We need a swivel chair for people who sit at a desk all day. It's for open offices and home studies, where the chair is mostly seen from behind, so the back has to look finished and hide the workings. Sitters weigh 50 to 113 kg. Without tools, they should be able to set the seat height, the armrest height and how hard the back pushes, lean back with their feet still on the floor, and hold the back still when it's upright or fully reclined. It mustn't tip when they lean right back.

Numbers: lowest seat no higher than 500 mm, with at least 90 mm of rise and under 40 N on the height control. Seat at least 450 wide by 430 deep, back reaching at least 400 mm above it, at least 14 degrees of recline, at least 60 mm of armrest travel. The base has to stay inside an 800 mm circle on the floor. The test lab will press 10 kN down on the bare base, propped where the castors go. It will push the back rearward with 400 N, 300 mm above the seat, and push each armrest with 500 N down, then 270 N sideways, at full height. Keep the chair under 22 kg so one person can carry it. It must take the gas lifts and castors our dealers stock: lift cones of 50 mm below and 28 mm above, both 1 in 20, and castor stems 11 mm by 22 mm.

We'll make 20,000 a year, at a middle price. We're a chair factory working in sheet metal, plastics and upholstery. We can cut and turn tube, but we have no way to press it into shape.

# The design

**What sets the seat height**

More than half of the stack under the sitter is bought length. The lift's foot sits 95 mm above the floor. A closed lift of 238 mm, less the 40 mm that enters the mechanism, brings the mechanism's datum to 293 mm. The mechanism takes 92 mm, the dust cloth 1, the board 12, the foam 55 and the cover 1, so the seat's centre is at 454 mm. A lift with 100 mm of stroke takes it to 554 mm.

The lift's button needs 120 N. A folded steel pawl on a 10 mm rod presses it 32.5 mm from the rod's axis, and the handle is 111 mm out. That gives 120 × 32.5 / 111 = 35 N at the hand.

**Leaning back with the feet down**

The simplest tilt swings seat and back as one about a pin near the column. At 16 degrees the seat's front edge, 253 mm ahead of that pin, would rise 70 mm and lift the feet.

So the back turns alone about a pin 22 mm ahead of the column. The seat hangs on its own pin 150 mm ahead, and a coupling pin in the back's carrier drops 21 mm and draws the seat's rear down with it. The seat then tilts 5.9 degrees and its front edge rises only about 13 mm. The distance between the seat's two pins changes by up to 0.7 mm on the way, which two acetal slide blocks take up in slots in the seat rails.

**One spring for 50 kg and for 113 kg**

The carrier's nose, 76 mm ahead of the back's pivot, pulls up a long M10 eye bolt. The bolt squeezes a 71 N/mm coil spring between a knob's nut and a bridge plate in the housing. Eleven turns of the knob set the preload from 9.5 to 26 mm: 71 × 9.5 × 0.076 = 51 Nm up to 140 Nm. I estimate that a relaxed sitter needs about 1.1 Nm per kilogram, so 55 to 124 Nm; this still has to be tried.

Fully reclined at the hardest setting, the spring pushes with 71 × 47.4 = 3.4 kN. From that alone the back pivot's short bushes see about 40 MPa, so they are phosphor bronze, not acetal. The seat's front bushes are longer and lightly loaded, so acetal serves there.

**Holding the back still**

A 400 N push 300 mm above the seat puts 160 Nm on the back's pivot. A friction clamp would need a strong hand. Instead a straight rod slides 10 mm into one of two holes in the carrier, 71 mm from the pivot. The rod then carries 160 / 0.071 = 2.3 kN. It carries more when the back is locked fully reclined at the hardest setting and nobody leans on it: the spring's 71 × 47.4 × 0.076 = 256 Nm puts 3.6 kN on the rod, which is 46 MPa in shear on 10 mm and 120 MPa in bearing on the 3 mm sheet. A leaf spring with a sharp hump drives the rod to one end or the other.

**A strong base without shaped tube**

In the press test each leg takes 2,000 N at a 300 mm radius, 266 mm from the hub's face: 532 Nm. One pressed shell, open below, is the cheapest leg. At 36 mm wide and 2 mm thick it has a section modulus near 270 mm³, and it would fold at almost 2,000 MPa.

Two such shells seam welded into a closed 36 mm section have 1,721 mm³ and see 309 MPa. S355 yields at 355. The leg flattens towards its toe, where the lever is short. Five legs go round a 68 mm hub turned from tube, and the welded base is chromed with its bores masked.

**A back that hides its own bar**

A bar bolted to the outside of the back would be simple, and in full view. Here the bar enters through a notch in the 12 mm plywood back board and runs up behind it. A second padded board, 6 mm thick, clips over it. This rear panel hangs to about 255 mm above the floor, while the tilt mechanism's folded steel ends at 291 mm.

The tension knob and its bolt hang lower, to 183 mm, in front of the column. The knob is 80 mm wide, and once the seat is raised the lift's 28 mm cylinder alone would not hide it. So a half-round apron, 82 mm wide at its top, hangs from the housing between column and knob, down to 180 mm. It rises and turns with the seat. It leaves 18 mm behind the knob for fingers. That is about 7 mm less than the shroud would leave with the seat right down, and 28 mm less than the bare cylinder would with it right up.

The bar is 60 × 12 mm S355. The lab's push puts 182 Nm into it, 145 MPa at the rear bolt hole. Stiffness settles the thickness: the 142 mm of bar from the carrier to the corner of its bend lets the back give about 6 mm at the push, where an 8 mm bar would give 22 mm.

**Armrests that carry a push**

A clamp knob would have to hold 500 N by friction, which at 0.15 on two faces means 1.7 kN of clamping by hand. I use a toothed slot instead. An upright steel flat has five notches at 17 mm, and an 8 mm pin drops into them. Two steel links carry the load from the pin to the plastic sleeve's pivot, so the trigger only moves the pin.

Sideways, 270 N at the top of a raised pad acts 325 mm above the flat's foot. At the pair of bolt holes, 34 mm of steel is left. An 8 mm flat sees 242 MPa there; a 6 mm one would see 430 and yield.

**How the pieces are made**

At 20,000 a year progressive dies pay for the housing, carrier, rails and pawl. All are 3 mm S355, so they share one stock, with bend radii of one thickness. The back bar and arm flats are bent from thicker stock with wide radii.

Sleeves, knob, shroud, apron, handles and slides are injection moulded with draft and thin, cored walls. The back's boards curve in one direction only, so veneers can be glued in a heated form. The cushions are foamed in closed moulds, and the covers are sewn or stretched, then stapled.

Lift, castors, eye bolt, fasteners, tee nuts and clips are bought. The castors are 50 mm twin wheels rated at 40 kg each.

**Putting it together**

Each leg is closed round its castor socket, then welded to the hub. After plating, castors, lift and shroud go on.

The housing is welded up with its bridge and taper socket. It takes the detent, the lock slide, the carrier, the two rods, and then the rails on their pins. Spring and knob go up from below, and a cross pin under the nut keeps the knob on. Two M3 screws then hold the apron under the housing.

The covered seat is bolted to the rails and the arms are bolted under it. The back, already closed over its bar, is held by three M8 bolts. The whole top is then pressed onto the lift's cone.

**Check against the brief**

Met:
- Lowest seat 454 mm (limit 500), rise 100 mm (at least 90), height control 35 N (under 40).
- Seat 502 × 482 mm over the cover (at least 450 × 430); back 467 mm above the seat (at least 400).
- Recline 16 degrees (at least 14), locking at both ends; the seat's front rises 13 mm.
- Armrest travel 68 mm (at least 60), in five places.
- Base within 710 mm with the castors swung out (limit 800); lift cones and castor stems as stocked.
- Workings hidden from behind at every seat height: the tilt steelwork by the rear panel, the tension knob by its apron. From the side, and from low down at a slant behind, the knob still shows.

To be tested:
- The base at 10 kN. The legs have 13 per cent in hand, and the welds at their roots are the weak spot: their throat must first be sized for the 532 Nm.
- The back at 400 N and the arms at 500 and 270 N. The steel holds on paper, with 145 MPa in the bar and 242 in the arm flats against 355; the plywood, tee nuts and plastic sleeves are unproven.
- Tipping. The line between neighbouring castor stems passes 243 mm from the column, 219 mm with the castors turned in. That doesn't yet show that the chair stays up: how far back a fully reclined sitter's centre of mass lies has to be worked out against it.
- The spring's range for 50 to 113 kg, and the effort to turn the knob at its stiff end, with the apron behind it.

Missed: mass. I estimate about 24 kg against 22. The closed steel legs, the thick arm flats and the back bar (2.4 kg alone) are the price of the strength and stiffness. The bar must become a hollow one of folded, welded sheet and the plywood thinner, to save over 2 kg. Both have to be worked out against the lab's pushes, and the deeper bar will need more room behind the back board.

Not costed: the middle price. It stays open until parts, tools and labour are priced at 20,000 a year and you name the figure to meet.

The hollow bar and the thinner plywood aren't in the model that follows. Release waits for both, and for a sample built with them that weighs under 22 kg and passes every test listed above.

design.py (build123d, millimetres) builds the pieces and their assembly, and ends with product, the parts list, where each made piece names the folder of its shop programs. Its other words: bodies: what moves as one, the first standing still; joins: how the copies of a body hold; joints: a tree, each at 0 in the pose drawn; after: joints that move first; holds_by: the pair that keeps a setting, or hand, or load; stops: copies that meet at the end of a range; loops: pins that close a linkage; followers: pushed along until they touch; rolls: how it runs on the floor; springs: their two ends; order: each copy with the way it comes from, and how far; show: about six seconds of the product at work; along: threaded on before the wire is fixed; bends: pressed aside as the other moves; seat: steadied by a rider; carries: the load of its use; yearly: how many are made in a year; spec: the ratings, loads, sizes and flows of such a product; turn: leaves its place by turning. Part 1 of 2:

FILE: design.py
"""Mid-back executive swivel chair with synchro tilt, height-adjustable arms and a chrome five-leg base. The sitter faces +y."""
import math
from functools import cache

from build123d import *


# Castors: twin wheel 50, grip-ring stem 11 x 22
WHEEL_D, WHEEL_W, CASTOR_W, CASTOR_H, CASTOR_TRAIL, CASTOR_BOSS = 50, 16, 48, 61, 24, 30
STEM_D, STEM_L, GRIP_RING = 11, 22, (11.1, 15, 18)  # the ring's diameter as fitted, from, to

# Base
LEGS, LEG_START, CASTOR_CIRCLE = 5, -88, 600
HUB_D, HUB_NECK, HUB_H, HUB_SHOULDER, HUB_Z = 68, 60, 60, 46, 100  # the neck runs on inside the shroud
LEG_ROOT, LEG_DROOP, LEG_T, LEG_GAP = (28, 124), 1.5, 2, 0.2  # the wall, and the gap that the seam's weld fills
LEG_STRAIGHT, LEG_KNEE, LEG_FOOT = 200, (90, 68), 65  # the knee's radius and angle; the toe is trimmed level
LEG_OVALS = [(0, 36, 36), (0.05, 36, 36), (0.2, 36, 36), (0.4, 37, 34), (0.6, 42, 24), (0.8, 44, 16), (0.95, 40, 19), (1, 38, 20)]  # share of the length, width, depth
CASTOR_SOCKET = [(8, 0), (8, 19), (6.5, 22)]  # radius and height; its top bears under the toe's outer wall

# Column: chair gas spring DIN 4550, 50/28, both cones 1 in 20, at its lowest
TUBE_D, TUBE_L, FOOT_L, CYLINDER_D, CYLINDER_L, HEAD_L, TAPER = 50, 190, 65, 28, 238, 40, 1 / 20
STROKE, BUTTON_D, BUTTON_H, BUTTON_PRESS = 100, 9, 5, 3
COLUMN_Z = HUB_Z + HUB_H - FOOT_L
SHROUD_D, SHROUD_TOP_D, SHROUD_H, SHROUD_BEAD, WALL = 72, 67, 134, 77, 2  # its upper end

# Tilt mechanism: points are (y, z) from the mouth of the taper socket
MECHANISM_Z = COLUMN_Z + CYLINDER_L - HEAD_L
SHEET, PIN_D, PIN_HOLE, PIN_HEAD, CLIP_GROOVE = 3, 9.8, 10, (16, 3.5), (8, 1.1)
BACK_PIVOT, SEAT_PIVOT, COUPLING, NOSE, LEVER, LOCK = (22, 60), (150, 68), (-52, 68), (98, 49.5), (29, 43.5), (-40, 25)
RECLINE = 16
HOUSING_W, HOUSING_Z, CARRIER_W, CARRIER_Z, RAIL_X, RAIL_W, RAIL_Z = 66, 2, 75.4, -2, 44, 46, 92
SOCKET_D, SOCKET_H, BRIDGE_Y, BRIDGE_Z, BRIDGE_PLAY, BRIDGE_WINDOW = 36, 38, (-24, 70, 134), 35.5, 0.2, (27, 11, 28.2)  # the window's width, length and middle
HOUSING_SIDE = [(-54, HOUSING_Z), (-54, 38, 6), (-38, 38, 8), (10, 74, 14), (92, 84, 40), (166, 84, 12), (166, 54, 16), (142, BRIDGE_Z, 10), (62, BRIDGE_Z, 8), (44, 16, 6), (44, HOUSING_Z)]
CARRIER_SIDE = [(-165, CARRIER_Z), (-165, 22, 8), (-62, 83, 14), (22, 75, 60), (111, 61, 12), (111, 36, 12), (0, 7, 30), (-64, 7, 2), (-64, CARRIER_Z)]
RAIL_SIDE = [(-80, RAIL_Z), (-80, 54, 10), (-34, 54, 6), (-18, 74, 10), (116, 74, 20), (134, 54, 10), (166, 54, 10), (166, RAIL_Z)]
RAIL_HOLES_X, RAIL_HOLES_Y = 75, (-60, 140)  # seat plate pattern 150 x 200
BUSH_D, BUSH_PLAY = 14, 0.4
CARRIER_FLANGE, RAIL_FLANGE = (20, (CARRIER_W - HOUSING_W) / 2 - SHEET - BUSH_PLAY), (17, RAIL_X - HOUSING_W / 2 - BUSH_PLAY)
BLOCK, BLOCK_COLLAR, BLOCK_PLAY = (20, 14), (18, RAIL_X - CARRIER_W / 2 - 2 * BUSH_PLAY), 0.2
LEVER_D, LEVER_TIP, LEVER_SHAFT, LEVER_BEND, LEVER_ARM, LEVER_DROOP = 10, 33.5, 155, (30, 55), 125, 15
LEVER_TURN = 11.5  # 3.5 of free travel, which takes up how deep the cone seats, then the button's 3
PAWL_W, PAWL_FINGER, PAWL_HEEL, PAWL_TAIL, PAWL_WING, PAWL_PILOT_Y = 24, 35, 15, 6, 12, -16
LOCK_L, LOCK_SLIDE, LOCK_HUMP_X, LOCK_TOOTH, LOCK_RUNNER = 240, 10, 11, (9, 13), (16, 3)  # the tooth's width and reach
DETENT_T, DETENT_W, DETENT_R, DETENT_SCREW_X, DETENT_SCREW_D = 0.6, 12, 3.6, -21, 3
DETENT_BENDS, DETENT_TAIL = [(9.5, 15), (20, 25), (5, -80)], 4.5  # each a straight, then an angle
HANDLE_L, HANDLE_W, HANDLE_SOCKET, HANDLE_PIN, HANDLE_PIN_D, HANDLE_BOSS, ROD_PIN_L = 75, 42, 40, 12, 4, 16, 18
SPRING_D, SPRING_WIRE, SPRING_COILS, SPRING_FREE = 60, 8.5, 5.5, 127  # 71 N/mm; the knob sets 51 to 140 Nm on the upright back
SPRING_CUP_D, SPRING_CUP_H, SPRING_SPIGOT, SPRING_SEAT_T, FLOOR = 67, 66, 17, 4, 3
KNOB_D, KNOB_UP, KNOB_DOWN, KNOB_HUB, KNOB_RIBS, KNOB_TURNS = 76, 68, 14, 6.4, 10, (-6, 5)
APRON_D, APRON_H, APRON_BORE, APRON_STEP, APRON_SCREWS = 82, 115, 44, 6, [(-23, 18), (23, 18)]  # wider than the knob, and reaching lower than its bolt
EYE_BOLT_L, EYE_BOLT_THREAD, EYE_BOLT_PITCH, NUT_FLATS, NUT_H, STOP_PIN = 160, 32, 1.5, 15, 10, (3, 16)
NUT_Z = NOSE[1] - EYE_BOLT_L + EYE_BOLT_THREAD - KNOB_TURNS[1] * EYE_BOLT_PITCH - NUT_H
STOP_PIN_Z = NUT_Z + KNOB_TURNS[0] * EYE_BOLT_PITCH - STOP_PIN[0] / 2
SPRING_Z, SPRING_TOP = NUT_Z + NUT_H + SPRING_SEAT_T, BRIDGE_Z - SHEET - WALL - SPRING_SEAT_T
SPRING_L, KNOB_Z = SPRING_TOP - SPRING_Z, NUT_Z + NUT_H - 0.5
BAR_W, BAR_T, BAR_R, BAR_START = 60, 12, 32, -66
BAR_BOLTS = [(-18, -81), (18, -81), (0, -149)]

# Upholstery
BOARD_T, COVER_T, HEM, HEM_T, STAPLES = 12, 1, 20, 2.1, 24
SEAT_W, SEAT_D, SEAT_R, SEAT_Y, SEAT_FOAM, SEAT_EDGE, SEAT_CROWN, SEAT_DISH = 500, 480, 50, 35, 55, 24, 2000, 3000
SEAT_NUT_HOLE, BACK_NUT_HOLE = 8, 10  # for M6 and M8 tee nuts
SEAT_VENTS = [(x, y) for x in (-150, -120, 120, 150) for y in (-130, 70, 130)]  # the cushion breathes through these
SEAT_Z = MECHANISM_Z + RAIL_Z + COVER_T

# Back: z from the waist, depths forward from the rear face of the back board
BACK_Y, BACK_Z, BACK_LEAN, BACK_FOLD, BACK_KNEE, BACK_BOW = -272, 600, 3.5, 9.5, 500, 3000
BACK_SIDE = [(244, -240, 1500), (234, 0, 900), (242, 225, 1200)]
BACK_FOOT, BACK_HEAD, BACK_SAG = (244, -335), (241, 313), 8  # half width and height of the corners
BACK_CORNER, BACK_RISE, BACK_FOAM, BACK_EDGE, SEAM_X, SEAM_W, SEAM_DEPTH = 20, 8, 50, 16, 140, 4, 1.5  # the front, and how its two seams run down it
REAR_CORNER, REAR_GAP, REAR_T, REAR_FOAM, REAR_EDGE = 10, 5, 6, 20, 7
NOTCH_W, NOTCH_TOP, BAR_TOP, BAR_WINDOW = 90, -264, -102, (74, 220, -195)  # room for the back bar
BACK_PLATE, BACK_PLATE_T, BACK_PLATE_Z, BACK_PITCH, BACK_HEAD_HOLE = (150, 140), 4, -162, (112, 104), 18
BACK_BOLTS = [(s * BACK_PITCH[0] / 2, BACK_PLATE_Z + k * BACK_PITCH[1] / 2 * math.cos(math.radians(BACK_FOLD))) for s in (-1, 1) for k in (-1, 1)]
CLIP_SPOTS, CLIP_D = [(x, z) for x in (-195, 195) for z in (-280, 0, 265)], 8
TAG_W, TAG_H, TAG_T, TAG_AT = 28, 30, 0.5, (-232, 122)  # a cloth tag, sewn to the hem of the left panel

# Arms: z from the lower end of the sleeve
POST_X, POST_Y, POST_Z, POST_T, POST_W = 270, 25, 402, 23, 65  # sizes of post and pad from front to rear
SLEEVE_H, SEAM_Z, FLANGE = 193, 146, (38, 200, 8)
FLARE = [(160, POST_T, POST_W), (173, 26, 80), (186, 32, 116)]  # height, thickness, width
FLARE_BORE = [(160, 18.8, 59.4), (173, 21, 73), (SLEEVE_H, 29, 120)]
SPIGOT, RIB_Y, RIB_W, RIB_H, GUIDE_PLAY, SCREW_SEAT = (20, 62), 19.5, 2.8, 96, 0.35, (11, 8.5)
TRAY = (33, 195, 5.3)  # the flange is hollow round the screws' bosses
BAND_H, BAND_T, BAND_W, BOOT_H, BOOT_FOOT = 14, 24, 66, 39, (30, 72)
BARB_W, BARB_H, BARB_CATCH = 5, 3.5, 0.6
BRACKET_W, BRACKET_T, BRACKET_R, BRACKET_FOOT, BRACKET_TOP = 50, 8, 14, 140, 158
BRACKET_Z = SEAT_Z - COVER_T - BRACKET_T - POST_Z
BRACKET_BOLTS = [(-122, 0), (-60, -12), (-60, 12)]
NOTCHES, NOTCH_PITCH, NOTCH_DEPTH, NOTCH_PLAY, CHANNEL_W, LOCK_Z, PIVOT_Z, ARM_PIN = 5, 17, 7.5, 0.6, 10, 76, 172, 8
PIVOT_L, PIVOT_BOSS, LOCK_PIN_L, LINK_W, LINK_T, LINK_END = 30, 18, 14, 16, 2.5, 10
ROCKER_T, ROCKER_JAW, TRIGGER_Y, TRIGGER_Z, HORN_Y = 3.5, 2.5, 62, 179, 40
ARM_SPRING_D, ARM_SPRING_WIRE, ARM_SPRING_Y, PEG = 6, 0.7, 22, (4.4, 1.5)
PAD_W, PAD_L, PAD_H, PAD_END, PAD_CORNER, PAD_EDGE, PAD_OFFSET = 68, 250, 43, 22, 16, 10, -8
PLATE_W, PLATE_L, PLATE_T, PAD_SCREW_D, PAD_SCREW_Y = 46, 226, 4, 4, 82
KEY_HOLES, KEY_D, KEY_HEAD = [(-10, y) for y in (-98, -50, 50, 98)], 8, 12
ARM_TRAVEL = (NOTCHES - 1) * NOTCH_PITCH
TRIGGER_TURN = math.degrees(math.asin(NOTCH_DEPTH / (PIVOT_Z - LOCK_Z)))

UP, DOWN = (Align.CENTER, Align.CENTER, Align.MIN), (Align.CENTER, Align.CENTER, Align.MAX)
MECHANISM, SEAT = Pos(0, 0, MECHANISM_Z), Pos(0, SEAT_Y, SEAT_Z)
BACK = Pos(0, BACK_Y, BACK_Z) * Rot(BACK_LEAN, 0, 0)
SEAT_BOLTS = [(s * RAIL_HOLES_X, y - SEAT_Y) for s in (1, -1) for y in RAIL_HOLES_Y] + [(s * (POST_X + x), POST_Y + y - SEAT_Y) for s in (1, -1) for x, y in BRACKET_BOLTS]


def rounded(corners):
    """A polygon through (x, y) or (x, y, corner radius)."""
    with BuildSketch() as shape:
        Polygon(*[c[:2] for c in corners], align=None)
        for x, y, *radius in corners:
            if radius:
                fillet(shape.vertices().sort_by_distance((x, y, 0))[0], radius[0])
    return shape.sketch


def turned(corners):
    """A body of revolution about z through (radius, z) or (radius, z, corner radius)."""
    with BuildPart() as body:
        with BuildSketch(Plane.XZ):
            add(rounded(corners))
        revolve(axis=Axis.Z)
    return body.part


def swung(point, angle):
    """Where a point of the mechanism goes when it turns about the back's pivot."""
    return tuple(Vector(BACK_PIVOT) + (Vector(point) - Vector(BACK_PIVOT)).rotate(Axis.Z, angle))[:2]


def swing_slot(point, angle, width):
    with BuildSketch() as slot:
        SlotArc(Edge.make_three_point_arc(point, swung(point, angle / 2), swung(point, angle)), width)
    return slot.sketch


COUPLING_REACH = Vector(SEAT_PIVOT) - Vector(swung(COUPLING, RECLINE))
SEAT_TILT = math.degrees(math.atan2(COUPLING_REACH.Y, COUPLING_REACH.X))


# ---------------------------------------------------------------- base

def make_hub():
    top, foot = TUBE_D / 2, (TUBE_D - TAPER * HUB_H) / 2  # bore: DIN 4550 cone, 50 mm, 1 in 20
    with BuildPart() as hub:
        add(turned([(foot, 0), (HUB_D / 2 - 1, 0), (HUB_D / 2, 1), (HUB_D / 2, HUB_SHOULDER - 1), (HUB_NECK / 2, HUB_SHOULDER + 3), (HUB_NECK / 2, HUB_H), (top, HUB_H)]))
        chamfer(hub.edges().filter_by(GeomType.CIRCLE).group_by(Axis.Z)[-1], 0.5)
    return hub.part


def leg_axis():
    with BuildLine() as axis:
        straight = PolarLine(LEG_ROOT, LEG_STRAIGHT, -LEG_DROOP)
        JernArc(straight @ 1, straight % 1, LEG_KNEE[0], -LEG_KNEE[1])
    return axis.wire()


def leg_stations():
    """Plane, width and depth of each section of the leg; the plane's y points to the crown."""
    axis = Plane.XZ * leg_axis()
    return [(Plane(axis @ at, x_dir=(0, 1, 0), z_dir=axis % at), wide, deep) for at, wide, deep in LEG_OVALS]


def leg_body(inset):
    with BuildPart() as body:
        for plane, wide, deep in leg_stations():
            with BuildSketch(plane):
                Ellipse(wide / 2 - inset, deep / 2 - inset)
        loft()
    return body.part


def leg_shell(upper):
    seam = leg_axis()
    with BuildPart() as shell:
        add(leg_body(0))
        add(leg_body(LEG_T), mode=Mode.SUBTRACT)
        with BuildSketch(Plane.XZ):  # all below the seam
            with BuildLine():
                add(seam)
                toe = seam @ 1 + (seam % 1) * 20
                Polyline(seam @ 1, toe, (0, toe.Y), (0, LEG_ROOT[1]), LEG_ROOT)
            make_face()
            offset(amount=LEG_GAP / 2 if upper else -LEG_GAP / 2)
        extrude(amount=HUB_D, both=True, mode=Mode.SUBTRACT if upper else Mode.INTERSECT)
        Cylinder(HUB_D / 2, HUB_Z + HUB_H, align=UP, mode=Mode.SUBTRACT)
        split(bisect_by=Plane.XY.offset(LEG_FOOT))
    return shell.part


def make_leg():
    return leg_shell(upper=True)


def make_leg_underside():
    with BuildPart() as underside:
        add(leg_shell(upper=False))
        with Locations((CASTOR_CIRCLE / 2, 0, CASTOR_H)):  # saddles the castor's socket
            Cylinder(CASTOR_SOCKET[0][0], STEM_L, align=UP, mode=Mode.SUBTRACT)
    return underside.part


def make_castor_socket():
    return turned([(STEM_D / 2, 0), *CASTOR_SOCKET, (STEM_D / 2, CASTOR_SOCKET[-1][1])])  # bore for an 11 x 22 stem


def make_castor_stem():
    r, (ring, low, high) = STEM_D / 2 - 0.1, GRIP_RING
    return turned([(0, -24), (4, -24), (4, -1.5), (8, -1.5), (8, 0), (r, 0), (r, low), (ring / 2, low), (ring / 2, high), (r, high), (r, STEM_L - 1), (r - 1, STEM_L), (0, STEM_L)])


def make_castor_hood():
    axle, gap = (CASTOR_TRAIL, 0, WHEEL_D / 2 - CASTOR_H), CASTOR_W - 2 * WHEEL_W
    with BuildPart() as hood:
        with BuildSketch(Plane.XZ):
            with Locations(axle[::2]):
                Circle(WHEEL_D / 2 + 5)
                with Locations((0, -2)):
                    Rectangle(2 * WHEEL_D, WHEEL_D, rotation=-8, align=(Align.CENTER, Align.MAX), mode=Mode.SUBTRACT)
        extrude(amount=CASTOR_W / 2 - 3, both=True)
        fillet(hood.edges().filter_by(GeomType.CIRCLE), 3)
        add(turned([(0, -40), (CASTOR_BOSS / 2, -40, 12), (CASTOR_BOSS / 2, -1.7, 1.5), (0, -1.7)]))
        with Locations(Location(axle, (90, 0, 0))):
            Cylinder(WHEEL_D / 4, gap)
            with Locations((0, 0, CASTOR_W / 2), (0, 0, -CASTOR_W / 2)):
                Cylinder(WHEEL_D / 2 + 1, 2 * WHEEL_W + 0.4, mode=Mode.SUBTRACT)
            Cylinder(3, CASTOR_W - 10)
        Cylinder(4.1, 24.2, align=DOWN, mode=Mode.SUBTRACT)
    return hood.part


def make_castor_wheel():
    r = WHEEL_D / 2
    return turned([(3.1, 0), (r, 0, 1), (r, WHEEL_W - 3, 3), (r / 2, WHEEL_W, 40), (0, WHEEL_W), (0, WHEEL_W - 4.8), (3.1, WHEEL_W - 4.8)])


# ---------------------------------------------------------------- column

def make_gas_tube():
    r, foot, guide = TUBE_D / 2, (TUBE_D - TAPER * FOOT_L) / 2, CYLINDER_D / 2 + 0.05
    return turned([(0, 0), (5, 0), (5, 1.2), (12, 1.2), (12, 0), (foot, 0), (r, FOOT_L), (r, TUBE_L - 1), (r - 1, TUBE_L), (guide, TUBE_L),
                   (guide, TUBE_L - 65), (foot - 1.8, TUBE_L - 65), (foot - 1.8, 3), (0, 3)])


def make_gas_cylinder():
    """Drawn fully out, from the foot of the tube."""
    r, low, top, bore = CYLINDER_D / 2, STROKE + 8, CYLINDER_L + STROKE, BUTTON_D / 2 + 0.1
    tip, neck = r - TAPER * (HEAD_L - 1) / 2, top - HEAD_L
    return turned([(r - 2.4, low), (r, low), (r, neck), (tip, top - 1), (tip - 1, top), (bore, top), (bore, top - 12), (0, top - 12), (0, neck - 5), (r - 2.4, neck - 5)])


def make_gas_button():
    r, top = BUTTON_D / 2, CYLINDER_L + STROKE + BUTTON_H
    return turned([(0, top - 13), (r, top - 13), (r, top - 1), (r - 1, top), (0, top)])


def make_shroud():
    """Hangs by its lid on the column's tube; z = 0 is the lid's underside."""
    r, top, foot, seat = SHROUD_D / 2, SHROUD_TOP_D / 2, WALL - SHROUD_H, TUBE_D / 2 + 0.2
    return turned([(CYLINDER_D / 2 + 1, 0), (seat, 0), (seat + 0.1, -8), (seat + 1.4, -8), (seat + 1.6, 0), (top - WALL, 0, 1), (r - WALL, foot + 10, 4),
                   (SHROUD_BEAD / 2 - WALL - 0.2, foot + 6, 2), (SHROUD_BEAD / 2 - WALL, foot), (SHROUD_BEAD / 2, foot, 1.5), (SHROUD_BEAD / 2 - 0.2, foot + 7, 4), (r, foot + 11, 4), (top, WALL, 3), (CYLINDER_D / 2 + 1, WALL)])


# ---------------------------------------------------------------- tilt mechanism

def channel(width, floor, side):
    """A sheet U along y, open upward, with its walls cut to a side outline."""
    with BuildPart() as part:
        with BuildSketch(Plane.XZ):
            with Locations((0, floor + RAIL_Z)):
                RectangleRounded(width, 2 * RAIL_Z, 2 * SHEET)
                RectangleRounded(width - 2 * SHEET, 2 * (RAIL_Z - SHEET), SHEET, mode=Mode.SUBTRACT)
        extrude(amount=200, both=True)
        with BuildSketch(Plane.YZ):
            add(rounded(side))
        extrude(amount=width, both=True, mode=Mode.INTERSECT)
    return part.part


def make_housing():
    with BuildPart() as housing:
        add(channel(HOUSING_W, HOUSING_Z, HOUSING_SIDE))
        with BuildSketch(Plane.YZ):
            with Locations(BACK_PIVOT, SEAT_PIVOT):
                Circle(BUSH_D / 2)
            with Locations(LEVER, LOCK):
                Circle(LEVER_D / 2 + 0.2)
            add(swing_slot(swung(NOSE, 0.3), RECLINE - 0.6, PIN_HOLE + 0.5))  # its ends are the upright and reclined stops
        extrude(amount=HOUSING_W, both=True, mode=Mode.SUBTRACT)
        with BuildSketch():
            Circle(SOCKET_D / 2 + 0.1)
            with Locations((DETENT_SCREW_X, LOCK[0]), *APRON_SCREWS):
                Circle(DETENT_SCREW_D / 2)  # M3
        extrude(amount=HOUSING_Z + SHEET, mode=Mode.SUBTRACT)
    return housing.part


def make_taper_socket():
    r, mouth = SOCKET_D / 2, CYLINDER_D / 2  # bore: DIN 4550 cone, 28 mm, 1 in 20
    with BuildPart() as socket:
        add(turned([(mouth, 0), (r, 0), (r, SOCKET_H), (mouth - TAPER * SOCKET_H / 2, SOCKET_H)]))
        chamfer(socket.edges().filter_by(GeomType.CIRCLE).group_by(Axis.Z)[0], 0.5)
    return socket.part


def make_bridge():
    """Steadies the socket's top and takes the spring's thrust; its wide front lies against the lower edges of the housing's walls."""
    (rear, step, front), wide, narrow = BRIDGE_Y, HOUSING_W / 2, HOUSING_W / 2 - SHEET - BRIDGE_PLAY
    side = [(narrow, rear, 3), (narrow, step, 1.5), (wide, step, 1.5), (wide, front, 3)]
    with BuildPart() as bridge:
        with BuildSketch():
            add(rounded(side + [(-x, y, r) for x, y, r in side[::-1]]))
            Circle(SOCKET_D / 2 + 0.1, mode=Mode.SUBTRACT)
            with Locations((0, NOSE[0])):
                Circle(SPRING_SPIGOT / 2 + 0.2, mode=Mode.SUBTRACT)
            with Locations((0, BRIDGE_WINDOW[2])):  # the pawl's tail dips in here
                RectangleRounded(*BRIDGE_WINDOW[:2], 1.5, mode=Mode.SUBTRACT)
        extrude(amount=SHEET)
    return bridge.part


def make_carrier():
    with BuildPart() as carrier:
        add(channel(CARRIER_W, CARRIER_Z, CARRIER_SIDE))
        with BuildSketch(Plane.YZ):
            with Locations(BACK_PIVOT, COUPLING, NOSE):
                Circle(PIN_HOLE / 2)
        extrude(amount=CARRIER_W, both=True, mode=Mode.SUBTRACT)
        with BuildSketch(Plane.YZ):  # the right arm lets the lever pass, and takes the lock rod's tip, upright or reclined
            add(swing_slot(LEVER, -RECLINE, LEVER_D + 3))
            with Locations(LOCK, swung(LOCK, -RECLINE)):
                Circle(LEVER_D / 2 + 0.5)
        extrude(amount=CARRIER_W, mode=Mode.SUBTRACT)
        with BuildSketch(Plane.YZ):  # the left arm lets the lock rod pass
            add(swing_slot(LOCK, -RECLINE, LEVER_D + 3))
        extrude(amount=-CARRIER_W, mode=Mode.SUBTRACT)
        with Locations(*[(x, y, CARRIER_Z) for x, y in BAR_BOLTS]):
            Cylinder(4.5, SHEET, align=UP, mode=Mode.SUBTRACT)
    return carrier.part

def make_right_rail():
    with BuildPart() as rail:
        with BuildSketch(Plane.XZ):
            with Locations((RAIL_X + RAIL_W, RAIL_Z - RAIL_W)):
                RectangleRounded(2 * RAIL_W, 2 * RAIL_W, 2 * SHEET)
                RectangleRounded(2 * (RAIL_W - SHEET), 2 * (RAIL_W - SHEET), SHEET, mode=Mode.SUBTRACT)
        extrude(amount=200, both=True)
        with BuildSketch(Plane.YZ):
            add(rounded(RAIL_SIDE))
            with Locations(SEAT_PIVOT):
                Circle(PIN_HOLE / 2, mode=Mode.SUBTRACT)
            with Locations(COUPLING):  # for the slide block
                RectangleRounded(BLOCK[0] + 3, BLOCK[1] + BLOCK_PLAY, 1.5, mode=Mode.SUBTRACT)
        extrude(amount=RAIL_X + RAIL_W - 2, mode=Mode.INTERSECT)
        fillet(rail.edges().filter_by(Axis.Z).group_by(Axis.X)[-1], 8)
        with Locations(*[(RAIL_HOLES_X, y, RAIL_Z) for y in RAIL_HOLES_Y]):
            Hole(3.5)
    return rail.part


def make_left_rail():
    return mirror(make_right_rail(), Plane.YZ)

def bush_profile(flange, thick):
    """The flange lies on the outside of the housing, trapped by what turns on the pin; the barrel, a press fit, points to -z."""
    r = BUSH_D / 2 + 0.03
    return [(PIN_HOLE / 2, -SHEET), (r - 0.3, -SHEET), (r, 0.5 - SHEET), (r, 0), (flange / 2, 0), (flange / 2 - thick / 50, thick), (PIN_HOLE / 2 + thick / 100, thick)]


def make_carrier_bush():
    return turned(bush_profile(*CARRIER_FLANGE))


def make_rail_bush():
    return turned(bush_profile(*RAIL_FLANGE))


def make_slide_block():
    """Turns on the coupling pin and carries the rail on its flat top; its collar, toward -z, keeps the rail off the carrier."""
    with BuildPart() as block:
        with BuildSketch():
            RectangleRounded(BLOCK[1], BLOCK[0], 2)
        extrude(amount=SHEET)
        with BuildSketch():
            Circle(BLOCK_COLLAR[0] / 2)
        extrude(amount=-BLOCK_COLLAR[1], taper=1)
        Hole(PIN_HOLE / 2)
    return block.part


def pin(grip):
    """A headed pin along +z with a groove for a DIN 6799 clip."""
    r, (head, high), (groove, wide) = PIN_D / 2, PIN_HEAD, CLIP_GROOVE
    return turned([(0, -high), (head / 2, -high, 1), (head / 2, 0), (r, 0), (r, grip), (groove / 2, grip), (groove / 2, grip + wide), (r, grip + wide), (r, grip + 3.5), (r - 0.5, grip + 4), (0, grip + 4)])


CARRIER_GRIP, RAIL_GRIP = CARRIER_W + 0.6, 2 * (RAIL_X + SHEET) + 1


def make_carrier_pin():
    return pin(CARRIER_GRIP)


def make_rail_pin():
    return pin(RAIL_GRIP)


def lever_path():
    """From the tip along the rod; the origin is on the rod's axis, in the middle of the housing."""
    with BuildLine() as path:
        shaft = Line((-LEVER_TIP, 0), (LEVER_SHAFT - LEVER_TIP, 0))
        bend = JernArc(shaft @ 1, shaft % 1, LEVER_BEND[0], LEVER_BEND[1])
        Line(bend @ 1, bend @ 1 + (bend % 1) * LEVER_ARM)
    return path.wire()


def make_lever():
    with BuildPart() as lever:
        with BuildSketch(Plane.YZ.offset(-LEVER_TIP)):
            Circle(LEVER_D / 2)
        sweep(path=lever_path())
        chamfer([e for f in lever.faces().filter_by(GeomType.PLANE) for e in f.edges()], 0.5)
        with Locations(Rot(LEVER_DROOP, 0, 0), Pos(lever_path() @ 1 - (lever_path() % 1) * HANDLE_PIN)):  # for the pawl's pin and the handle's
            Hole(HANDLE_PIN_D / 2)
    return lever.part


def make_pawl():
    """Folded round the rod and pinned through both legs: its finger presses the gas spring's button, its heel rests on the bridge, its wings locate the rod."""
    r, out, half, span, wing = LEVER_D / 2, LEVER_D / 2 + SHEET, PAWL_W / 2, HOUSING_W / 2 - SHEET - 0.5, PAWL_WING / 2
    with BuildPart() as pawl:
        with BuildSketch(Plane.YZ):
            add(rounded([(0, r), (PAWL_HEEL, r, SHEET), (PAWL_HEEL, -r, SHEET), (-PAWL_TAIL, -r), (-PAWL_TAIL, -out),
                         (PAWL_HEEL + SHEET, -out, 2 * SHEET), (PAWL_HEEL + SHEET, out, 2 * SHEET), (0, out)]))
        extrude(amount=half, both=True)
        with BuildSketch(Plane.XY.offset(r)):
            side = [(half, -PAWL_FINGER, 3), (half, -wing, 2), (span, -wing, 2), (span, wing, 2), (half, wing, 2), (half, wing + 3)]
            add(rounded(side + [(-x, *rest) for x, *rest in side[::-1]]))
        extrude(amount=SHEET)
        with Locations((0, 0), (0, PAWL_PILOT_Y)):  # for the pin, and for the die's pilot
            Hole(HANDLE_PIN_D / 2)
    return pawl.part


def make_lock_rod():
    """Straight, so that a push on its handle doesn't cock it; drawn unlocked, from the middle of the housing."""
    with BuildPart() as rod:
        with BuildSketch(Plane.YZ.offset(LEVER_TIP)):
            Circle(LEVER_D / 2)
        extrude(amount=-LOCK_L)
        chamfer(rod.edges().filter_by(GeomType.CIRCLE), 0.5)
        with Locations((-LOCK_SLIDE / 2, 0), (LEVER_TIP - LOCK_L + HANDLE_PIN, 0)):
            Hole(HANDLE_PIN_D / 2)
    return rod.part


def make_lock_slide():
    """Pinned on the lock rod: its ends stop against the housing's walls, its tooth rides over the leaf, its runners straddle the leaf and keep the rod from turning."""
    half, (wide, reach), (long, thick), gap = (HOUSING_W - LOCK_SLIDE) / 2 - SHEET, LOCK_TOOTH, LOCK_RUNNER, DETENT_W + 1
    with BuildPart() as slide:
        Cylinder(HANDLE_BOSS / 2, 2 * half, rotation=(0, 90, 0))
        with BuildSketch():
            with Locations((LOCK_HUMP_X, 0)):
                with GridLocations(0, gap + thick, 1, 2):
                    Rectangle(long, thick)
        extrude(amount=HOUSING_Z + SHEET + 0.4 - LOCK[1], taper=0.6)
        with BuildSketch(Plane.XZ):
            with Locations((LOCK_HUMP_X, 0)):
                add(rounded([(-wide / 2 - 0.2, -2), (-wide / 2, -HANDLE_BOSS / 2), (0, -reach, 0.8), (wide / 2, -HANDLE_BOSS / 2), (wide / 2 + 0.2, -2)]))
        extrude(amount=thick / 2, both=True)
        Cylinder(LEVER_D / 2 + 0.1, 2 * half, rotation=(0, 90, 0), mode=Mode.SUBTRACT)
        Hole(HANDLE_PIN_D / 2)
    return slide.part


def make_detent_spring():
    """A leaf with a sharp hump: either flank of it, pressed down by 0.5, drives the lock's tooth to its stop."""
    at, way = Vector(), Vector(1, 0)
    with BuildLine() as middle:
        for length, angle in DETENT_BENDS:
            bend = JernArc(Line(at, at + way * length) @ 1, way, DETENT_R + DETENT_T / 2, angle)
            at, way = bend @ 1, bend % 1
        Line(at, at + way * DETENT_TAIL)
    start = Vector(LOCK_HUMP_X - (bend @ 0.5).X, 0, DETENT_T / 2)
    with BuildPart() as leaf:
        with BuildSketch(Plane.YZ.shift_origin((0, 0, start.Z)).offset(start.X)):
            Rectangle(DETENT_W, DETENT_T)
        sweep(path=Pos(start) * Plane.XZ.location * middle.wire())
        with Locations((DETENT_SCREW_X, 0)):
            Hole(DETENT_SCREW_D / 2 + 0.1)
    return leaf.part


def make_handle():
    """A paddle along +x; the rod's end stops at the origin."""
    r = LEVER_D / 2
    with BuildPart() as handle:
        with BuildSketch():
            with Locations((HANDLE_L / 2 - HANDLE_SOCKET + 4, 0)):
                RectangleRounded(HANDLE_L, HANDLE_W, HANDLE_W / 2 - 3)
        extrude(amount=2, both=True)
        fillet(handle.edges(), 1.5)
        add(Rot(0, 90, 0) * turned([(0, -HANDLE_SOCKET), (HANDLE_BOSS / 2, -HANDLE_SOCKET), (HANDLE_BOSS / 2, 3, 5), (0, 3)]))
        with BuildSketch(Plane.YZ):
            Circle(r - 0.05)
        extrude(amount=-HANDLE_SOCKET, mode=Mode.SUBTRACT)
        with Locations((-HANDLE_PIN, 0)):
            Hole(HANDLE_PIN_D / 2)
    return handle.part


def make_eye_bolt():
    with BuildPart() as bolt:  # DIN 444 B, M10, with a pin hole
        Cylinder(10, 12, rotation=(0, 90, 0))
        Cylinder(5, EYE_BOLT_L, align=DOWN)
        Cylinder(PIN_HOLE / 2, 12, rotation=(0, 90, 0), mode=Mode.SUBTRACT)
        with Locations((0, 0, STOP_PIN_Z - NOSE[1])):
            Cylinder(STOP_PIN[0] / 2, 12, rotation=(0, 90, 0), mode=Mode.SUBTRACT)
    return bolt.part


def make_spring_cup():
    """Shrouds the spring and centres its upper steel seat under the bridge."""
    r, spigot = SPRING_CUP_D / 2, SPRING_SPIGOT / 2
    return turned([(6, -WALL), (r - WALL - 1, -WALL), (r - WALL, -SPRING_CUP_H), (r, -SPRING_CUP_H), (r - 1, 0, 2), (spigot, 0), (spigot, SHEET), (6, SHEET)])


def coil(outer, wire, length):
    with BuildPart() as spring:
        Cylinder(outer / 2, length, align=UP)
        Cylinder(outer / 2 - wire, length, align=UP, mode=Mode.SUBTRACT)
    return spring.part


def make_tilt_spring():
    return coil(SPRING_D, SPRING_WIRE, SPRING_L)


def make_spring_seat():
    with BuildPart() as seat:
        Cylinder(SPRING_D / 2, SPRING_SEAT_T, align=UP)
        Hole(5.25)
    return seat.part


def make_knob():
    """Only turns the nut, whose face carries the spring seat; it lies between that seat and the nut's flange. z = 0 is the floor's top."""
    r, foot = KNOB_D / 2, KNOB_D / 2 - 1.2
    with BuildPart() as knob:
        add(turned([(5.5, 0), (foot - 2.3, 0, 1), (r - 2.3, KNOB_UP), (r, KNOB_UP), (foot, -KNOB_DOWN, 1), (foot - 2, -KNOB_DOWN), (foot - 2.3, -FLOOR, 1), (5.5, -FLOOR)]))
        with Locations((0, 0, 1 - KNOB_DOWN)):
            with PolarLocations(foot, KNOB_RIBS):  # grip ribs
                Cone(1.2, 1.9, KNOB_UP + KNOB_DOWN, rotation=(0, 1, 0), align=UP)
        split(bisect_by=Plane.XY.offset(KNOB_UP), keep=Keep.BOTTOM)
        with BuildSketch(Plane.XY.offset(-FLOOR)):
            RegularPolygon(NUT_FLATS / 2 + 2.5, 6, major_radius=False)
        extrude(amount=FLOOR - KNOB_HUB, taper=1)
        with BuildSketch():  # for a DIN 6923 M10 nut
            RegularPolygon(NUT_FLATS / 2 - 0.04, 6, major_radius=False)
        extrude(amount=-KNOB_HUB, mode=Mode.SUBTRACT)
    return knob.part


def make_apron():
    """Half a skirt round the front of the column, which hides the knob from behind; its shoulders are cut low, so that the carrier's arms swing clear. z = 0 is its top."""
    bore, top, foot = APRON_BORE / 2, APRON_D / 2, APRON_D / 2 + 1
    with BuildPart() as apron:
        add(turned([(bore, 0), (top, 0), (foot, -APRON_H), (foot - WALL, -APRON_H), (top - WALL, -FLOOR), (bore, -FLOOR)]))
        with BuildSketch(Plane.XZ):
            Rectangle(HOUSING_W, 2 * APRON_H)
            with Locations((0, -APRON_STEP)):
                Rectangle(2 * APRON_D, APRON_H, align=(Align.CENTER, Align.MAX))
        extrude(amount=-APRON_D, mode=Mode.INTERSECT)
        with Locations(*APRON_SCREWS):
            Hole(DETENT_SCREW_D / 2 + 0.2)
    return apron.part


# ---------------------------------------------------------------- back

def on_back(x, z, depth):
    """A place on the curved back, its z axis pointing forward, square to the boards."""
    limit = math.sin(math.radians(BACK_FOLD))
    slope = math.asin(max(-limit, min(limit, z / (BACK_KNEE + depth))))
    return Pos(x, (BACK_KNEE + depth - z * math.sin(slope)) / math.cos(slope) - BACK_KNEE, z) * Rot(math.degrees(slope) - 90, 0, 0)


def layer(rear, front, bowed=False):
    """All that lies between two depths of the back; bowed, it also curves round the sitter."""
    with BuildPart() as slab:
        with BuildSketch(Plane.YZ):
            with BuildLine():
                ends = []
                for depth in (rear, front):
                    knee = CenterArc((-BACK_KNEE, 0), BACK_KNEE + depth, -BACK_FOLD, 2 * BACK_FOLD)
                    ends.append([Line(knee @ k, knee @ k + (knee % k) * (2 * k - 1) * 320) @ 1 for k in (0, 1)])
                for a, b in zip(*ends):
                    Line(a, b)
            make_face()
        if bowed:
            axis = Axis((0, BACK_BOW, 0), (0, 0, 1))
            return revolve(axis=axis, revolution_arc=12).rotate(axis, -6)
        extrude(amount=300, both=True)
    return slab.part


def back_corners(rear):
    """The outline of the rear panel, or of the back with its notch, as (x, z, corner radius)."""
    r, rise = (REAR_CORNER, 0) if rear else (BACK_CORNER, BACK_RISE)
    side = [(*BACK_FOOT, r), *BACK_SIDE, (BACK_HEAD[0], BACK_HEAD[1] + rise, r)]
    middle = [(0, BACK_FOOT[1] - BACK_SAG, 2000)] if rear else []
    notch = [] if rear else [(NOTCH_W / 2, NOTCH_TOP, 15), (NOTCH_W / 2, BACK_FOOT[1], r)]
    return middle + notch + side + [(-x, z, r) for x, z, r in (notch + side)[::-1]]


def back_outline(rear, grow=0):
    with BuildPart() as prism:
        with BuildSketch(Plane.XZ):
            add(rounded(back_corners(rear)))
            if grow < 0:  # the corners stay round
                offset(amount=grow - 5)
            if grow:
                offset(amount=5 if grow < 0 else grow)
        extrude(amount=200, both=True)
    return prism.part


def soften(part, way, radius):
    """Rounds the rim of the side that looks that way."""
    edges = [e for f in part.faces() if f.normal_at().dot(Vector(way)) > 0.8 for e in f.edges()]
    return part.solid().fillet(radius, [e for e in edges if edges.count(e) == 1])


@cache
def back_pad(grow=0):
    """Board and foam of the back as one shape, before its seams; it runs on behind the board."""
    return soften(layer(-40, BOARD_T + BACK_FOAM + grow, True) & back_outline(False, grow), (0, 1, 0), BACK_EDGE + grow)


def back_shape(grow, base):
    with BuildPart() as seams:
        with BuildSketch(Plane.XZ):
            with GridLocations(2 * SEAM_X, 0, 2, 1):
                Rectangle(SEAM_W - 2 * grow, 800)
        extrude(amount=200, both=True)
        add(layer(BOARD_T + 4 + grow, 120), mode=Mode.INTERSECT)
        add(back_pad(grow - SEAM_DEPTH), mode=Mode.SUBTRACT)
    return (back_pad(grow) & layer(base, 120)) - seams.part


def rear_shape(grow, base):
    pad = layer(-REAR_GAP - REAR_T - REAR_FOAM - grow, 20, True) & back_outline(True, grow)
    return soften(pad, (0, -1, 0), REAR_EDGE + grow) & layer(-120, base)


def hem_room(rear, depth):
    """The opening inside a doubled hem that starts at this depth, and the slit between its plies."""
    slit = layer(depth + COVER_T, depth + HEM_T - COVER_T) - back_outline(rear, COVER_T - HEM)
    return [back_outline(rear, -HEM) & layer(depth - 2, depth + HEM_T + 2), slit]


def make_back_board():
    with BuildPart() as board:
        add(layer(0, BOARD_T))
        add(back_outline(False), mode=Mode.INTERSECT)
        with Locations(*[on_back(x, z, 0) for x, z in BACK_BOLTS]):
            Cylinder(BACK_NUT_HOLE / 2, 4 * BOARD_T, mode=Mode.SUBTRACT)
        with Locations(*[on_back(x, z, 0) for x, z in CLIP_SPOTS]):
            Cylinder(CLIP_D / 2, 4 * BOARD_T, mode=Mode.SUBTRACT)
    return board.part


def make_back_foam():
    with BuildPart() as foam:
        add(back_shape(0, BOARD_T))
        with Locations(*[on_back(x, z, 0) * Pos(0, 0, BOARD_T - 2) for x, z in BACK_BOLTS]):
            Cone(13, 12, 5, align=UP, mode=Mode.SUBTRACT)  # clears the tee nuts
    return foam.part


@cache
def back_skin():
    """The three panels of the back's cover, sewn together; the hem is folded double behind the board."""
    with BuildPart() as cover:
        add(back_shape(COVER_T, -HEM_T))
        add(back_shape(0, 0), mode=Mode.SUBTRACT)
        add(hem_room(False, -HEM_T), mode=Mode.SUBTRACT)
    return cover.part


def make_back_cover():
    """The middle panel; seam allowances stay undrawn."""
    return back_skin() & Box(2 * SEAM_X, 800, 800)


def make_right_back_panel():
    return split(back_skin(), Plane.YZ.offset(SEAM_X))


def make_left_back_panel():
    return mirror(make_right_back_panel(), Plane.YZ)


def make_rear_board():
    with BuildPart() as board:
        add(layer(-REAR_GAP - REAR_T, -REAR_GAP))
        add(back_outline(True), mode=Mode.INTERSECT)
        with BuildSketch(Plane.XZ):
            with Locations((0, BAR_WINDOW[2])):
                RectangleRounded(*BAR_WINDOW[:2], 12)
        extrude(amount=200, both=True, mode=Mode.SUBTRACT)
        with Locations(*[on_back(x, z, 0) for x, z in CLIP_SPOTS]):
            Cylinder(CLIP_D / 2, 4 * BOARD_T, mode=Mode.SUBTRACT)
        with Locations(*[on_back(x, z, 0) for x, z in BACK_BOLTS]):  # clears the screws' heads
            Cylinder(BACK_HEAD_HOLE / 2, 4 * BOARD_T, mode=Mode.SUBTRACT)
    return board.part


def make_rear_foam():
    face = -REAR_GAP - REAR_T
    with BuildPart() as foam:
        add(rear_shape(0, face))
        with Locations(*[on_back(x, z, 0) * Pos(0, 0, face + 2) for x, z in CLIP_SPOTS]):
            Cone(9, 10.5, 4, rotation=(0, 0, 90), align=DOWN, mode=Mode.SUBTRACT)  # clears the clips' heads
        with BuildSketch(on_back(0, BAR_WINDOW[2], face + 1)):  # clears the bar
            RectangleRounded(BAR_WINDOW[0], BAR_WINDOW[1] - 8, 10)
        extrude(amount=REAR_GAP + REAR_T - BACK_PLATE_T - BAR_T - 2, taper=15, mode=Mode.SUBTRACT)
    return foam.part


def make_rear_cover():
    with BuildPart() as cover:
        add(rear_shape(COVER_T, HEM_T - REAR_GAP))
        add(rear_shape(0, -REAR_GAP), mode=Mode.SUBTRACT)
        add(hem_room(True, -REAR_GAP), mode=Mode.SUBTRACT)
    return cover.part


def make_tag():
    with BuildPart() as tag:
        with BuildSketch():
            RectangleRounded(TAG_W, TAG_H, 1)
        extrude(amount=-TAG_T)
    return tag.part


def bar_corners():
    """The back bar's centre line in the mechanism's frame: start, corner, top."""
    top = (MECHANISM.inverse() * BACK * on_back(0, BAR_TOP, -BACK_PLATE_T - BAR_T / 2)).position
    z = CARRIER_Z + SHEET + BAR_T / 2
    return Vector(0, BAR_START, z), Vector(0, top.Y - (top.Z - z) * math.tan(math.radians(BACK_FOLD - BACK_LEAN)), z), top


def make_back_bar():
    with BuildPart() as bar:
        with BuildLine() as path:
            FilletPolyline(*bar_corners(), radius=BAR_R)
        with BuildSketch(Plane(bar_corners()[0], x_dir=(1, 0, 0), z_dir=(0, -1, 0))):
            Rectangle(BAR_W, BAR_T)
        sweep(path=path.wire())
        with Locations(*[(x, y, CARRIER_Z) for x, y in BAR_BOLTS]):
            Cylinder(4, 2 * BAR_T, align=UP, mode=Mode.SUBTRACT)  # M8
    return bar.part


def make_back_plate():
    """Welded across the bar; it lies flat on the back board."""
    with BuildPart() as plate:
        with BuildSketch():
            RectangleRounded(*BACK_PLATE, 12)
            with GridLocations(*BACK_PITCH, 2, 2):
                Circle(4.5, mode=Mode.SUBTRACT)
        extrude(amount=BACK_PLATE_T)
    return plate.part


# ---------------------------------------------------------------- seat

def seat_outline(grow=0):
    return RectangleRounded(SEAT_W + 2 * grow, SEAT_D + 2 * grow, SEAT_R + grow, mode=Mode.PRIVATE)


def seat_shape(grow, base):
    """Board and foam of the seat as one shape: crowned from front to rear, dished from side to side."""
    axis = Axis((0, 0, SEAT_DISH), (0, 1, 0))
    with BuildPart() as crown:
        with BuildSketch(Plane.YZ):
            with Locations((0, BOARD_T + SEAT_FOAM - SEAT_CROWN)):
                Circle(SEAT_CROWN + grow)
            Rectangle(SEAT_D + 40, 200, mode=Mode.INTERSECT)
        revolve(axis=axis, revolution_arc=12)
    with BuildPart() as pad:
        with BuildSketch(Plane.XY.offset(base)):
            add(seat_outline(grow))
        extrude(amount=100)
        add(crown.part.rotate(axis, -6), mode=Mode.INTERSECT)
    return soften(pad.part, (0, 0, 1), SEAT_EDGE + grow)


def make_seat_board():
    with BuildPart() as board:
        with BuildSketch():
            add(seat_outline())
            with Locations(*SEAT_BOLTS, *SEAT_VENTS):
                Circle(SEAT_NUT_HOLE / 2, mode=Mode.SUBTRACT)
        extrude(amount=BOARD_T)
    return board.part


def make_seat_foam():
    with BuildPart() as foam:
        add(seat_shape(0, BOARD_T))
        with Locations(*[(x, y, BOARD_T) for x, y in SEAT_BOLTS]):
            Cone(10.5, 10, 5, align=UP, mode=Mode.SUBTRACT)  # clears the tee nuts and the bolts' tips
    return foam.part


def make_seat_cover():
    with BuildPart() as cover:
        add(seat_shape(COVER_T, -COVER_T))
        add(seat_shape(0, 0), mode=Mode.SUBTRACT)
        with BuildSketch():
            add(seat_outline(-HEM))
        extrude(amount=-COVER_T, mode=Mode.SUBTRACT)
    return cover.part


def make_dust_cloth():
    with BuildPart() as cloth:
        with BuildSketch():
            add(seat_outline(-HEM - 0.5))
            with Locations(*SEAT_BOLTS):
                Circle(4, mode=Mode.SUBTRACT)
        extrude(amount=-COVER_T)
    return cloth.part


# ---------------------------------------------------------------- arms

def oval(*rows, flat=0):
    """A loft through ovals (z, thickness, width), with or without a flat on their ends."""
    with BuildPart() as body:
        for z, thick, wide in rows:
            with BuildSketch(Plane.XY.offset(z)):
                if flat:
                    RectangleRounded(thick, wide, (thick - flat) / 2)
                else:
                    SlotOverall(wide, thick, rotation=90)
        loft()
    return body.part

def make_arm_bracket():
    t, r = BRACKET_T, BRACKET_R
    with BuildPart() as bracket:
        with BuildSketch(Plane.XZ):
            add(rounded([(-BRACKET_FOOT, BRACKET_Z), (t / 2, BRACKET_Z, r + t), (t / 2, BRACKET_TOP), (-t / 2, BRACKET_TOP), (-t / 2, BRACKET_Z + t, r), (-BRACKET_FOOT, BRACKET_Z + t)]))
        extrude(amount=BRACKET_W / 2, both=True)
        fillet(bracket.edges().filter_by(Axis.X).group_by(Axis.Z)[-1] + bracket.edges().filter_by(Axis.Z).group_by(Axis.X)[0], 4)
        with BuildSketch(Plane.YZ):  # notches both ways, so that one bracket serves left and right
            with Locations((0, LOCK_Z + ARM_TRAVEL / 2 + NOTCH_PLAY / 2)):  # the pin rests on a notch's floor
                Rectangle(CHANNEL_W, ARM_TRAVEL)
                with GridLocations(0, NOTCH_PITCH, 1, NOTCHES):
                    SlotCenterToCenter(2 * NOTCH_DEPTH, ARM_PIN + NOTCH_PLAY)
        extrude(amount=t, both=True, mode=Mode.SUBTRACT)
        with Locations(*[(x, y, BRACKET_Z) for x, y in BRACKET_BOLTS]):
            Hole(4)
    return bracket.part

def sleeve_room():
    """The hollow of the sleeve, less its guide ribs and the pivot's pads, with the trigger's window and the flange's tray."""
    x, y, flat, (neck, thick, wide) = BRACKET_T / 2 + GUIDE_PLAY, BRACKET_W / 2 + GUIDE_PLAY, RIB_W + 0.4, FLARE_BORE[0]
    with BuildPart() as room:
        with BuildSketch(Plane.XY.offset(neck)):
            RectangleRounded(thick, wide, (thick - flat) / 2)
        extrude(amount=-neck, taper=0.55)
        add(oval(*FLARE_BORE, flat=flat))
        for at in [Pos(s * x, k * RIB_Y) * Rot(0, 0, 90 - 90 * s) for s in (1, -1) for k in (1, -1)] + [Pos(0, s * y) * Rot(0, 0, 90 * s) for s in (1, -1)]:
            with BuildSketch(at * Plane.YZ.location):
                Trapezoid(RIB_W, RIB_H, 89.45, align=(Align.CENTER, Align.MIN))
            extrude(amount=8, mode=Mode.SUBTRACT)
        with BuildSketch(Plane.XY.offset(neck)):
            with Locations(*[(s * (thick + 0.1), -NOTCH_DEPTH) for s in (1, -1)]):
                Rectangle(thick, PIVOT_BOSS)
        extrude(amount=PIVOT_Z + PIVOT_BOSS / 2 - 1 - neck, taper=0.6, mode=Mode.SUBTRACT)
        with BuildSketch(Plane.XY.offset(SLEEVE_H)):
            with Locations((0, (TRIGGER_Y + 3) / 2)):
                Rectangle(LOCK_PIN_L + 2, TRIGGER_Y + 3)
        extrude(amount=TRIGGER_Z - 12 - SLEEVE_H, taper=1)
        with BuildSketch(Plane.XY.offset(SLEEVE_H)):
            RectangleRounded(*TRAY[:2], 9.5)
            with GridLocations(0, 2 * PAD_SCREW_Y, 1, 2):
                Circle(SCREW_SEAT[0] / 2, mode=Mode.SUBTRACT)
        extrude(amount=-TRAY[2], taper=1)
    return room.part


def make_arm_sleeve():
    with BuildPart() as sleeve:
        add(oval((0, *SPIGOT), (BAND_H, *SPIGOT)))
        add(oval((BAND_H, POST_T, POST_W), FLARE[0]))
        add(oval(*FLARE))
        with BuildSketch(Plane.XY.offset(SLEEVE_H)):
            RectangleRounded(*FLANGE[:2], 12)
        flange = extrude(amount=-2 * FLANGE[2], mode=Mode.PRIVATE)
        with BuildSketch(Plane.XZ.shift_origin((0, 0, SLEEVE_H))):  # the flange's underside has draft
            Polygon((-20, 0), (-20, -FLANGE[2]), (0, -FLANGE[2] - 0.35), (20, -FLANGE[2]), (20, 0), align=None)
        add(flange & extrude(amount=FLANGE[1], both=True, mode=Mode.PRIVATE))
        with Locations(*[(0, s * PAD_SCREW_Y, SLEEVE_H) for s in (1, -1)]):
            Cylinder(SCREW_SEAT[0] / 2, SCREW_SEAT[1], align=DOWN)
            Cylinder(PAD_SCREW_D / 2 + 0.25, SCREW_SEAT[1], align=DOWN, mode=Mode.SUBTRACT)
        with BuildSketch(Plane.XY.offset(SEAM_Z)):  # the seam under the head
            SlotOverall(POST_W + 2, POST_T + 2, rotation=90)
            SlotOverall(POST_W - 0.8, POST_T - 0.8, rotation=90, mode=Mode.SUBTRACT)
        extrude(amount=1, mode=Mode.SUBTRACT)
        with BuildSketch(Plane.YZ):
            with Locations((-NOTCH_DEPTH, PIVOT_Z)):
                Circle(PIVOT_BOSS / 2 + 0.25)
        extrude(amount=PIVOT_L / 2, both=True, taper=1)
        add(sleeve_room(), mode=Mode.SUBTRACT)
        with BuildSketch(Plane.YZ):
            with Locations((-NOTCH_DEPTH, PIVOT_Z)):
                Circle(ARM_PIN / 2 + 0.1)
            with Locations((0, (BAND_H + BARB_H) / 2)):
                Rectangle(BARB_W + 0.4, BARB_H + 0.2)
        extrude(amount=POST_T, both=True, mode=Mode.SUBTRACT)
    return sleeve.part


def make_arm_band():
    bore = SPIGOT[0] + 0.2, SPIGOT[1] + 0.2
    with BuildPart() as band:
        for z in (0, BAND_H):
            add(oval((z, BAND_T - 0.4, BAND_W - 0.4), (BAND_H / 2, BAND_T, BAND_W)))
            add(oval((z, bore[0] + 0.2, bore[1] + 0.2), (BAND_H / 2, *bore)), mode=Mode.SUBTRACT)
        with BuildSketch(Plane.XZ.shift_origin((0, 0, BAND_H / 2))):  # barbs that snap into the sleeve
            with Locations((SPIGOT[0] / 2, 0)):
                Polygon((-BARB_CATCH, 0), (0.3, 0), (0.3, BARB_H), align=None)
            mirror(about=Plane.YZ)
        extrude(amount=BARB_W / 2, both=True)
    return band.part


def boot_shape():
    return oval((-BOOT_H, *BOOT_FOOT), (0, BAND_T, BAND_W))


def make_arm_boot():
    """Covers the bracket's bend; z = 0 is its top."""
    with BuildPart() as boot:
        add(boot_shape())
        add(oval((-BOOT_H, BOOT_FOOT[0] - 5, BOOT_FOOT[1] - 5), (-FLOOR, BAND_T - 4.5, BAND_W - 4.5)), mode=Mode.SUBTRACT)
        Box(BRACKET_T - 0.1, BRACKET_W - 0.1, 4 * FLOOR, mode=Mode.SUBTRACT)
        with BuildSketch(Plane.YZ):
            with Locations((0, -BOOT_H)):
                Trapezoid(BRACKET_W + 2, BOOT_H + BRACKET_Z + BRACKET_T + 3, 89, align=(Align.CENTER, Align.MIN))
        extrude(amount=-BOOT_FOOT[0], mode=Mode.SUBTRACT)
    return boot.part


def make_arm_link():
    """One on each end of the lock pin, flush with it; the two carry the arm from the pivot down to the rack. z = 0 is its outer face."""
    length = PIVOT_Z - LOCK_Z
    with BuildPart() as link:
        with BuildSketch():
            with Locations((0, length / 2)):
                RectangleRounded(LINK_W, length + 2 * LINK_END, 2)
            Circle(ARM_PIN / 2, mode=Mode.SUBTRACT)
            with Locations((0, length)):
                Circle(ARM_PIN / 2 + 0.1, mode=Mode.SUBTRACT)
        extrude(amount=LINK_T)
    return link.part


def make_arm_rocker():
    """A bell crank between the links, whose edges its jaws hold: its shelf is the trigger, its horn stops against the pad's plate."""
    horn = SLEEVE_H - (HORN_Y + NOTCH_DEPTH) * math.sin(math.radians(TRIGGER_TURN))
    jaws, low, high = LINK_W + 0.1 + ROCKER_JAW, PIVOT_Z - LINK_END, PIVOT_Z + LINK_END
    rear, front, shelf = -NOTCH_DEPTH - jaws / 2, jaws / 2 - NOTCH_DEPTH, TRIGGER_Z - 1.5
    with BuildPart() as rocker:
        with BuildSketch(Plane.YZ):
            add(rounded([(rear, low + 1), (front, low + 1), (TRIGGER_Y - 10, shelf), (HORN_Y + 5, shelf), (HORN_Y, horn), (HORN_Y - 6, horn - 1), (HORN_Y - 9, shelf), (front, shelf), (front, high - 1), (rear, high - 1)]))
        extrude(amount=ROCKER_T / 2, both=True)
        with BuildSketch(Plane.YZ):
            with Locations((-NOTCH_DEPTH, PIVOT_Z)):
                with GridLocations(jaws, 0, 2, 1):
                    Rectangle(ROCKER_JAW, high - low)
            with Locations((front, shelf)):
                Rectangle(TRIGGER_Y - front, 3, align=(Align.MIN, Align.CENTER))
            with Locations((ARM_SPRING_Y, TRIGGER_Z + 1)):
                with GridLocations(ARM_SPRING_D + 2, 0, 2, 1):  # ribs that seat the spring
                    Rectangle(1.6, 3)
        extrude(amount=LOCK_PIN_L / 2, both=True, taper=0.6)
        with Locations(Location((0, -NOTCH_DEPTH, PIVOT_Z), (0, 90, 0))):
            Cylinder(ARM_PIN / 2 + 2, LOCK_PIN_L - 2 * LINK_T)
            Hole(ARM_PIN / 2 + 0.15)
    return rocker.part


def make_arm_spring():
    return coil(ARM_SPRING_D, ARM_SPRING_WIRE, SLEEVE_H - TRIGGER_Z)


def make_pad_plate():
    with BuildPart() as plate:
        with BuildSketch():
            with Locations((PAD_OFFSET / 2, 0)):
                RectangleRounded(PLATE_W, PLATE_L, 10)
            with GridLocations(0, 2 * PAD_SCREW_Y, 1, 2):
                Circle(PAD_SCREW_D / 2, mode=Mode.SUBTRACT)  # M4
            Circle(KEY_D / 2, mode=Mode.SUBTRACT)  # for the die's pilot
        extrude(amount=PLATE_T)
        with Locations(*[Location((x, y, 0), (180, 0, 0)) for x, y in KEY_HOLES]):  # the foam forms a head in each
            CounterSinkHole(KEY_D / 2, KEY_HEAD / 2, PLATE_T, 90)
        with GridLocations(0, 2 * ARM_SPRING_Y, 1, 2):  # half-sheared pegs; the front one seats the spring
            Cylinder(PEG[0] / 2, PEG[1], align=DOWN)
            with Locations((0, 0, PLATE_T)):
                Cylinder(PEG[0] / 2, PEG[1], align=DOWN, mode=Mode.SUBTRACT)
    return plate.part
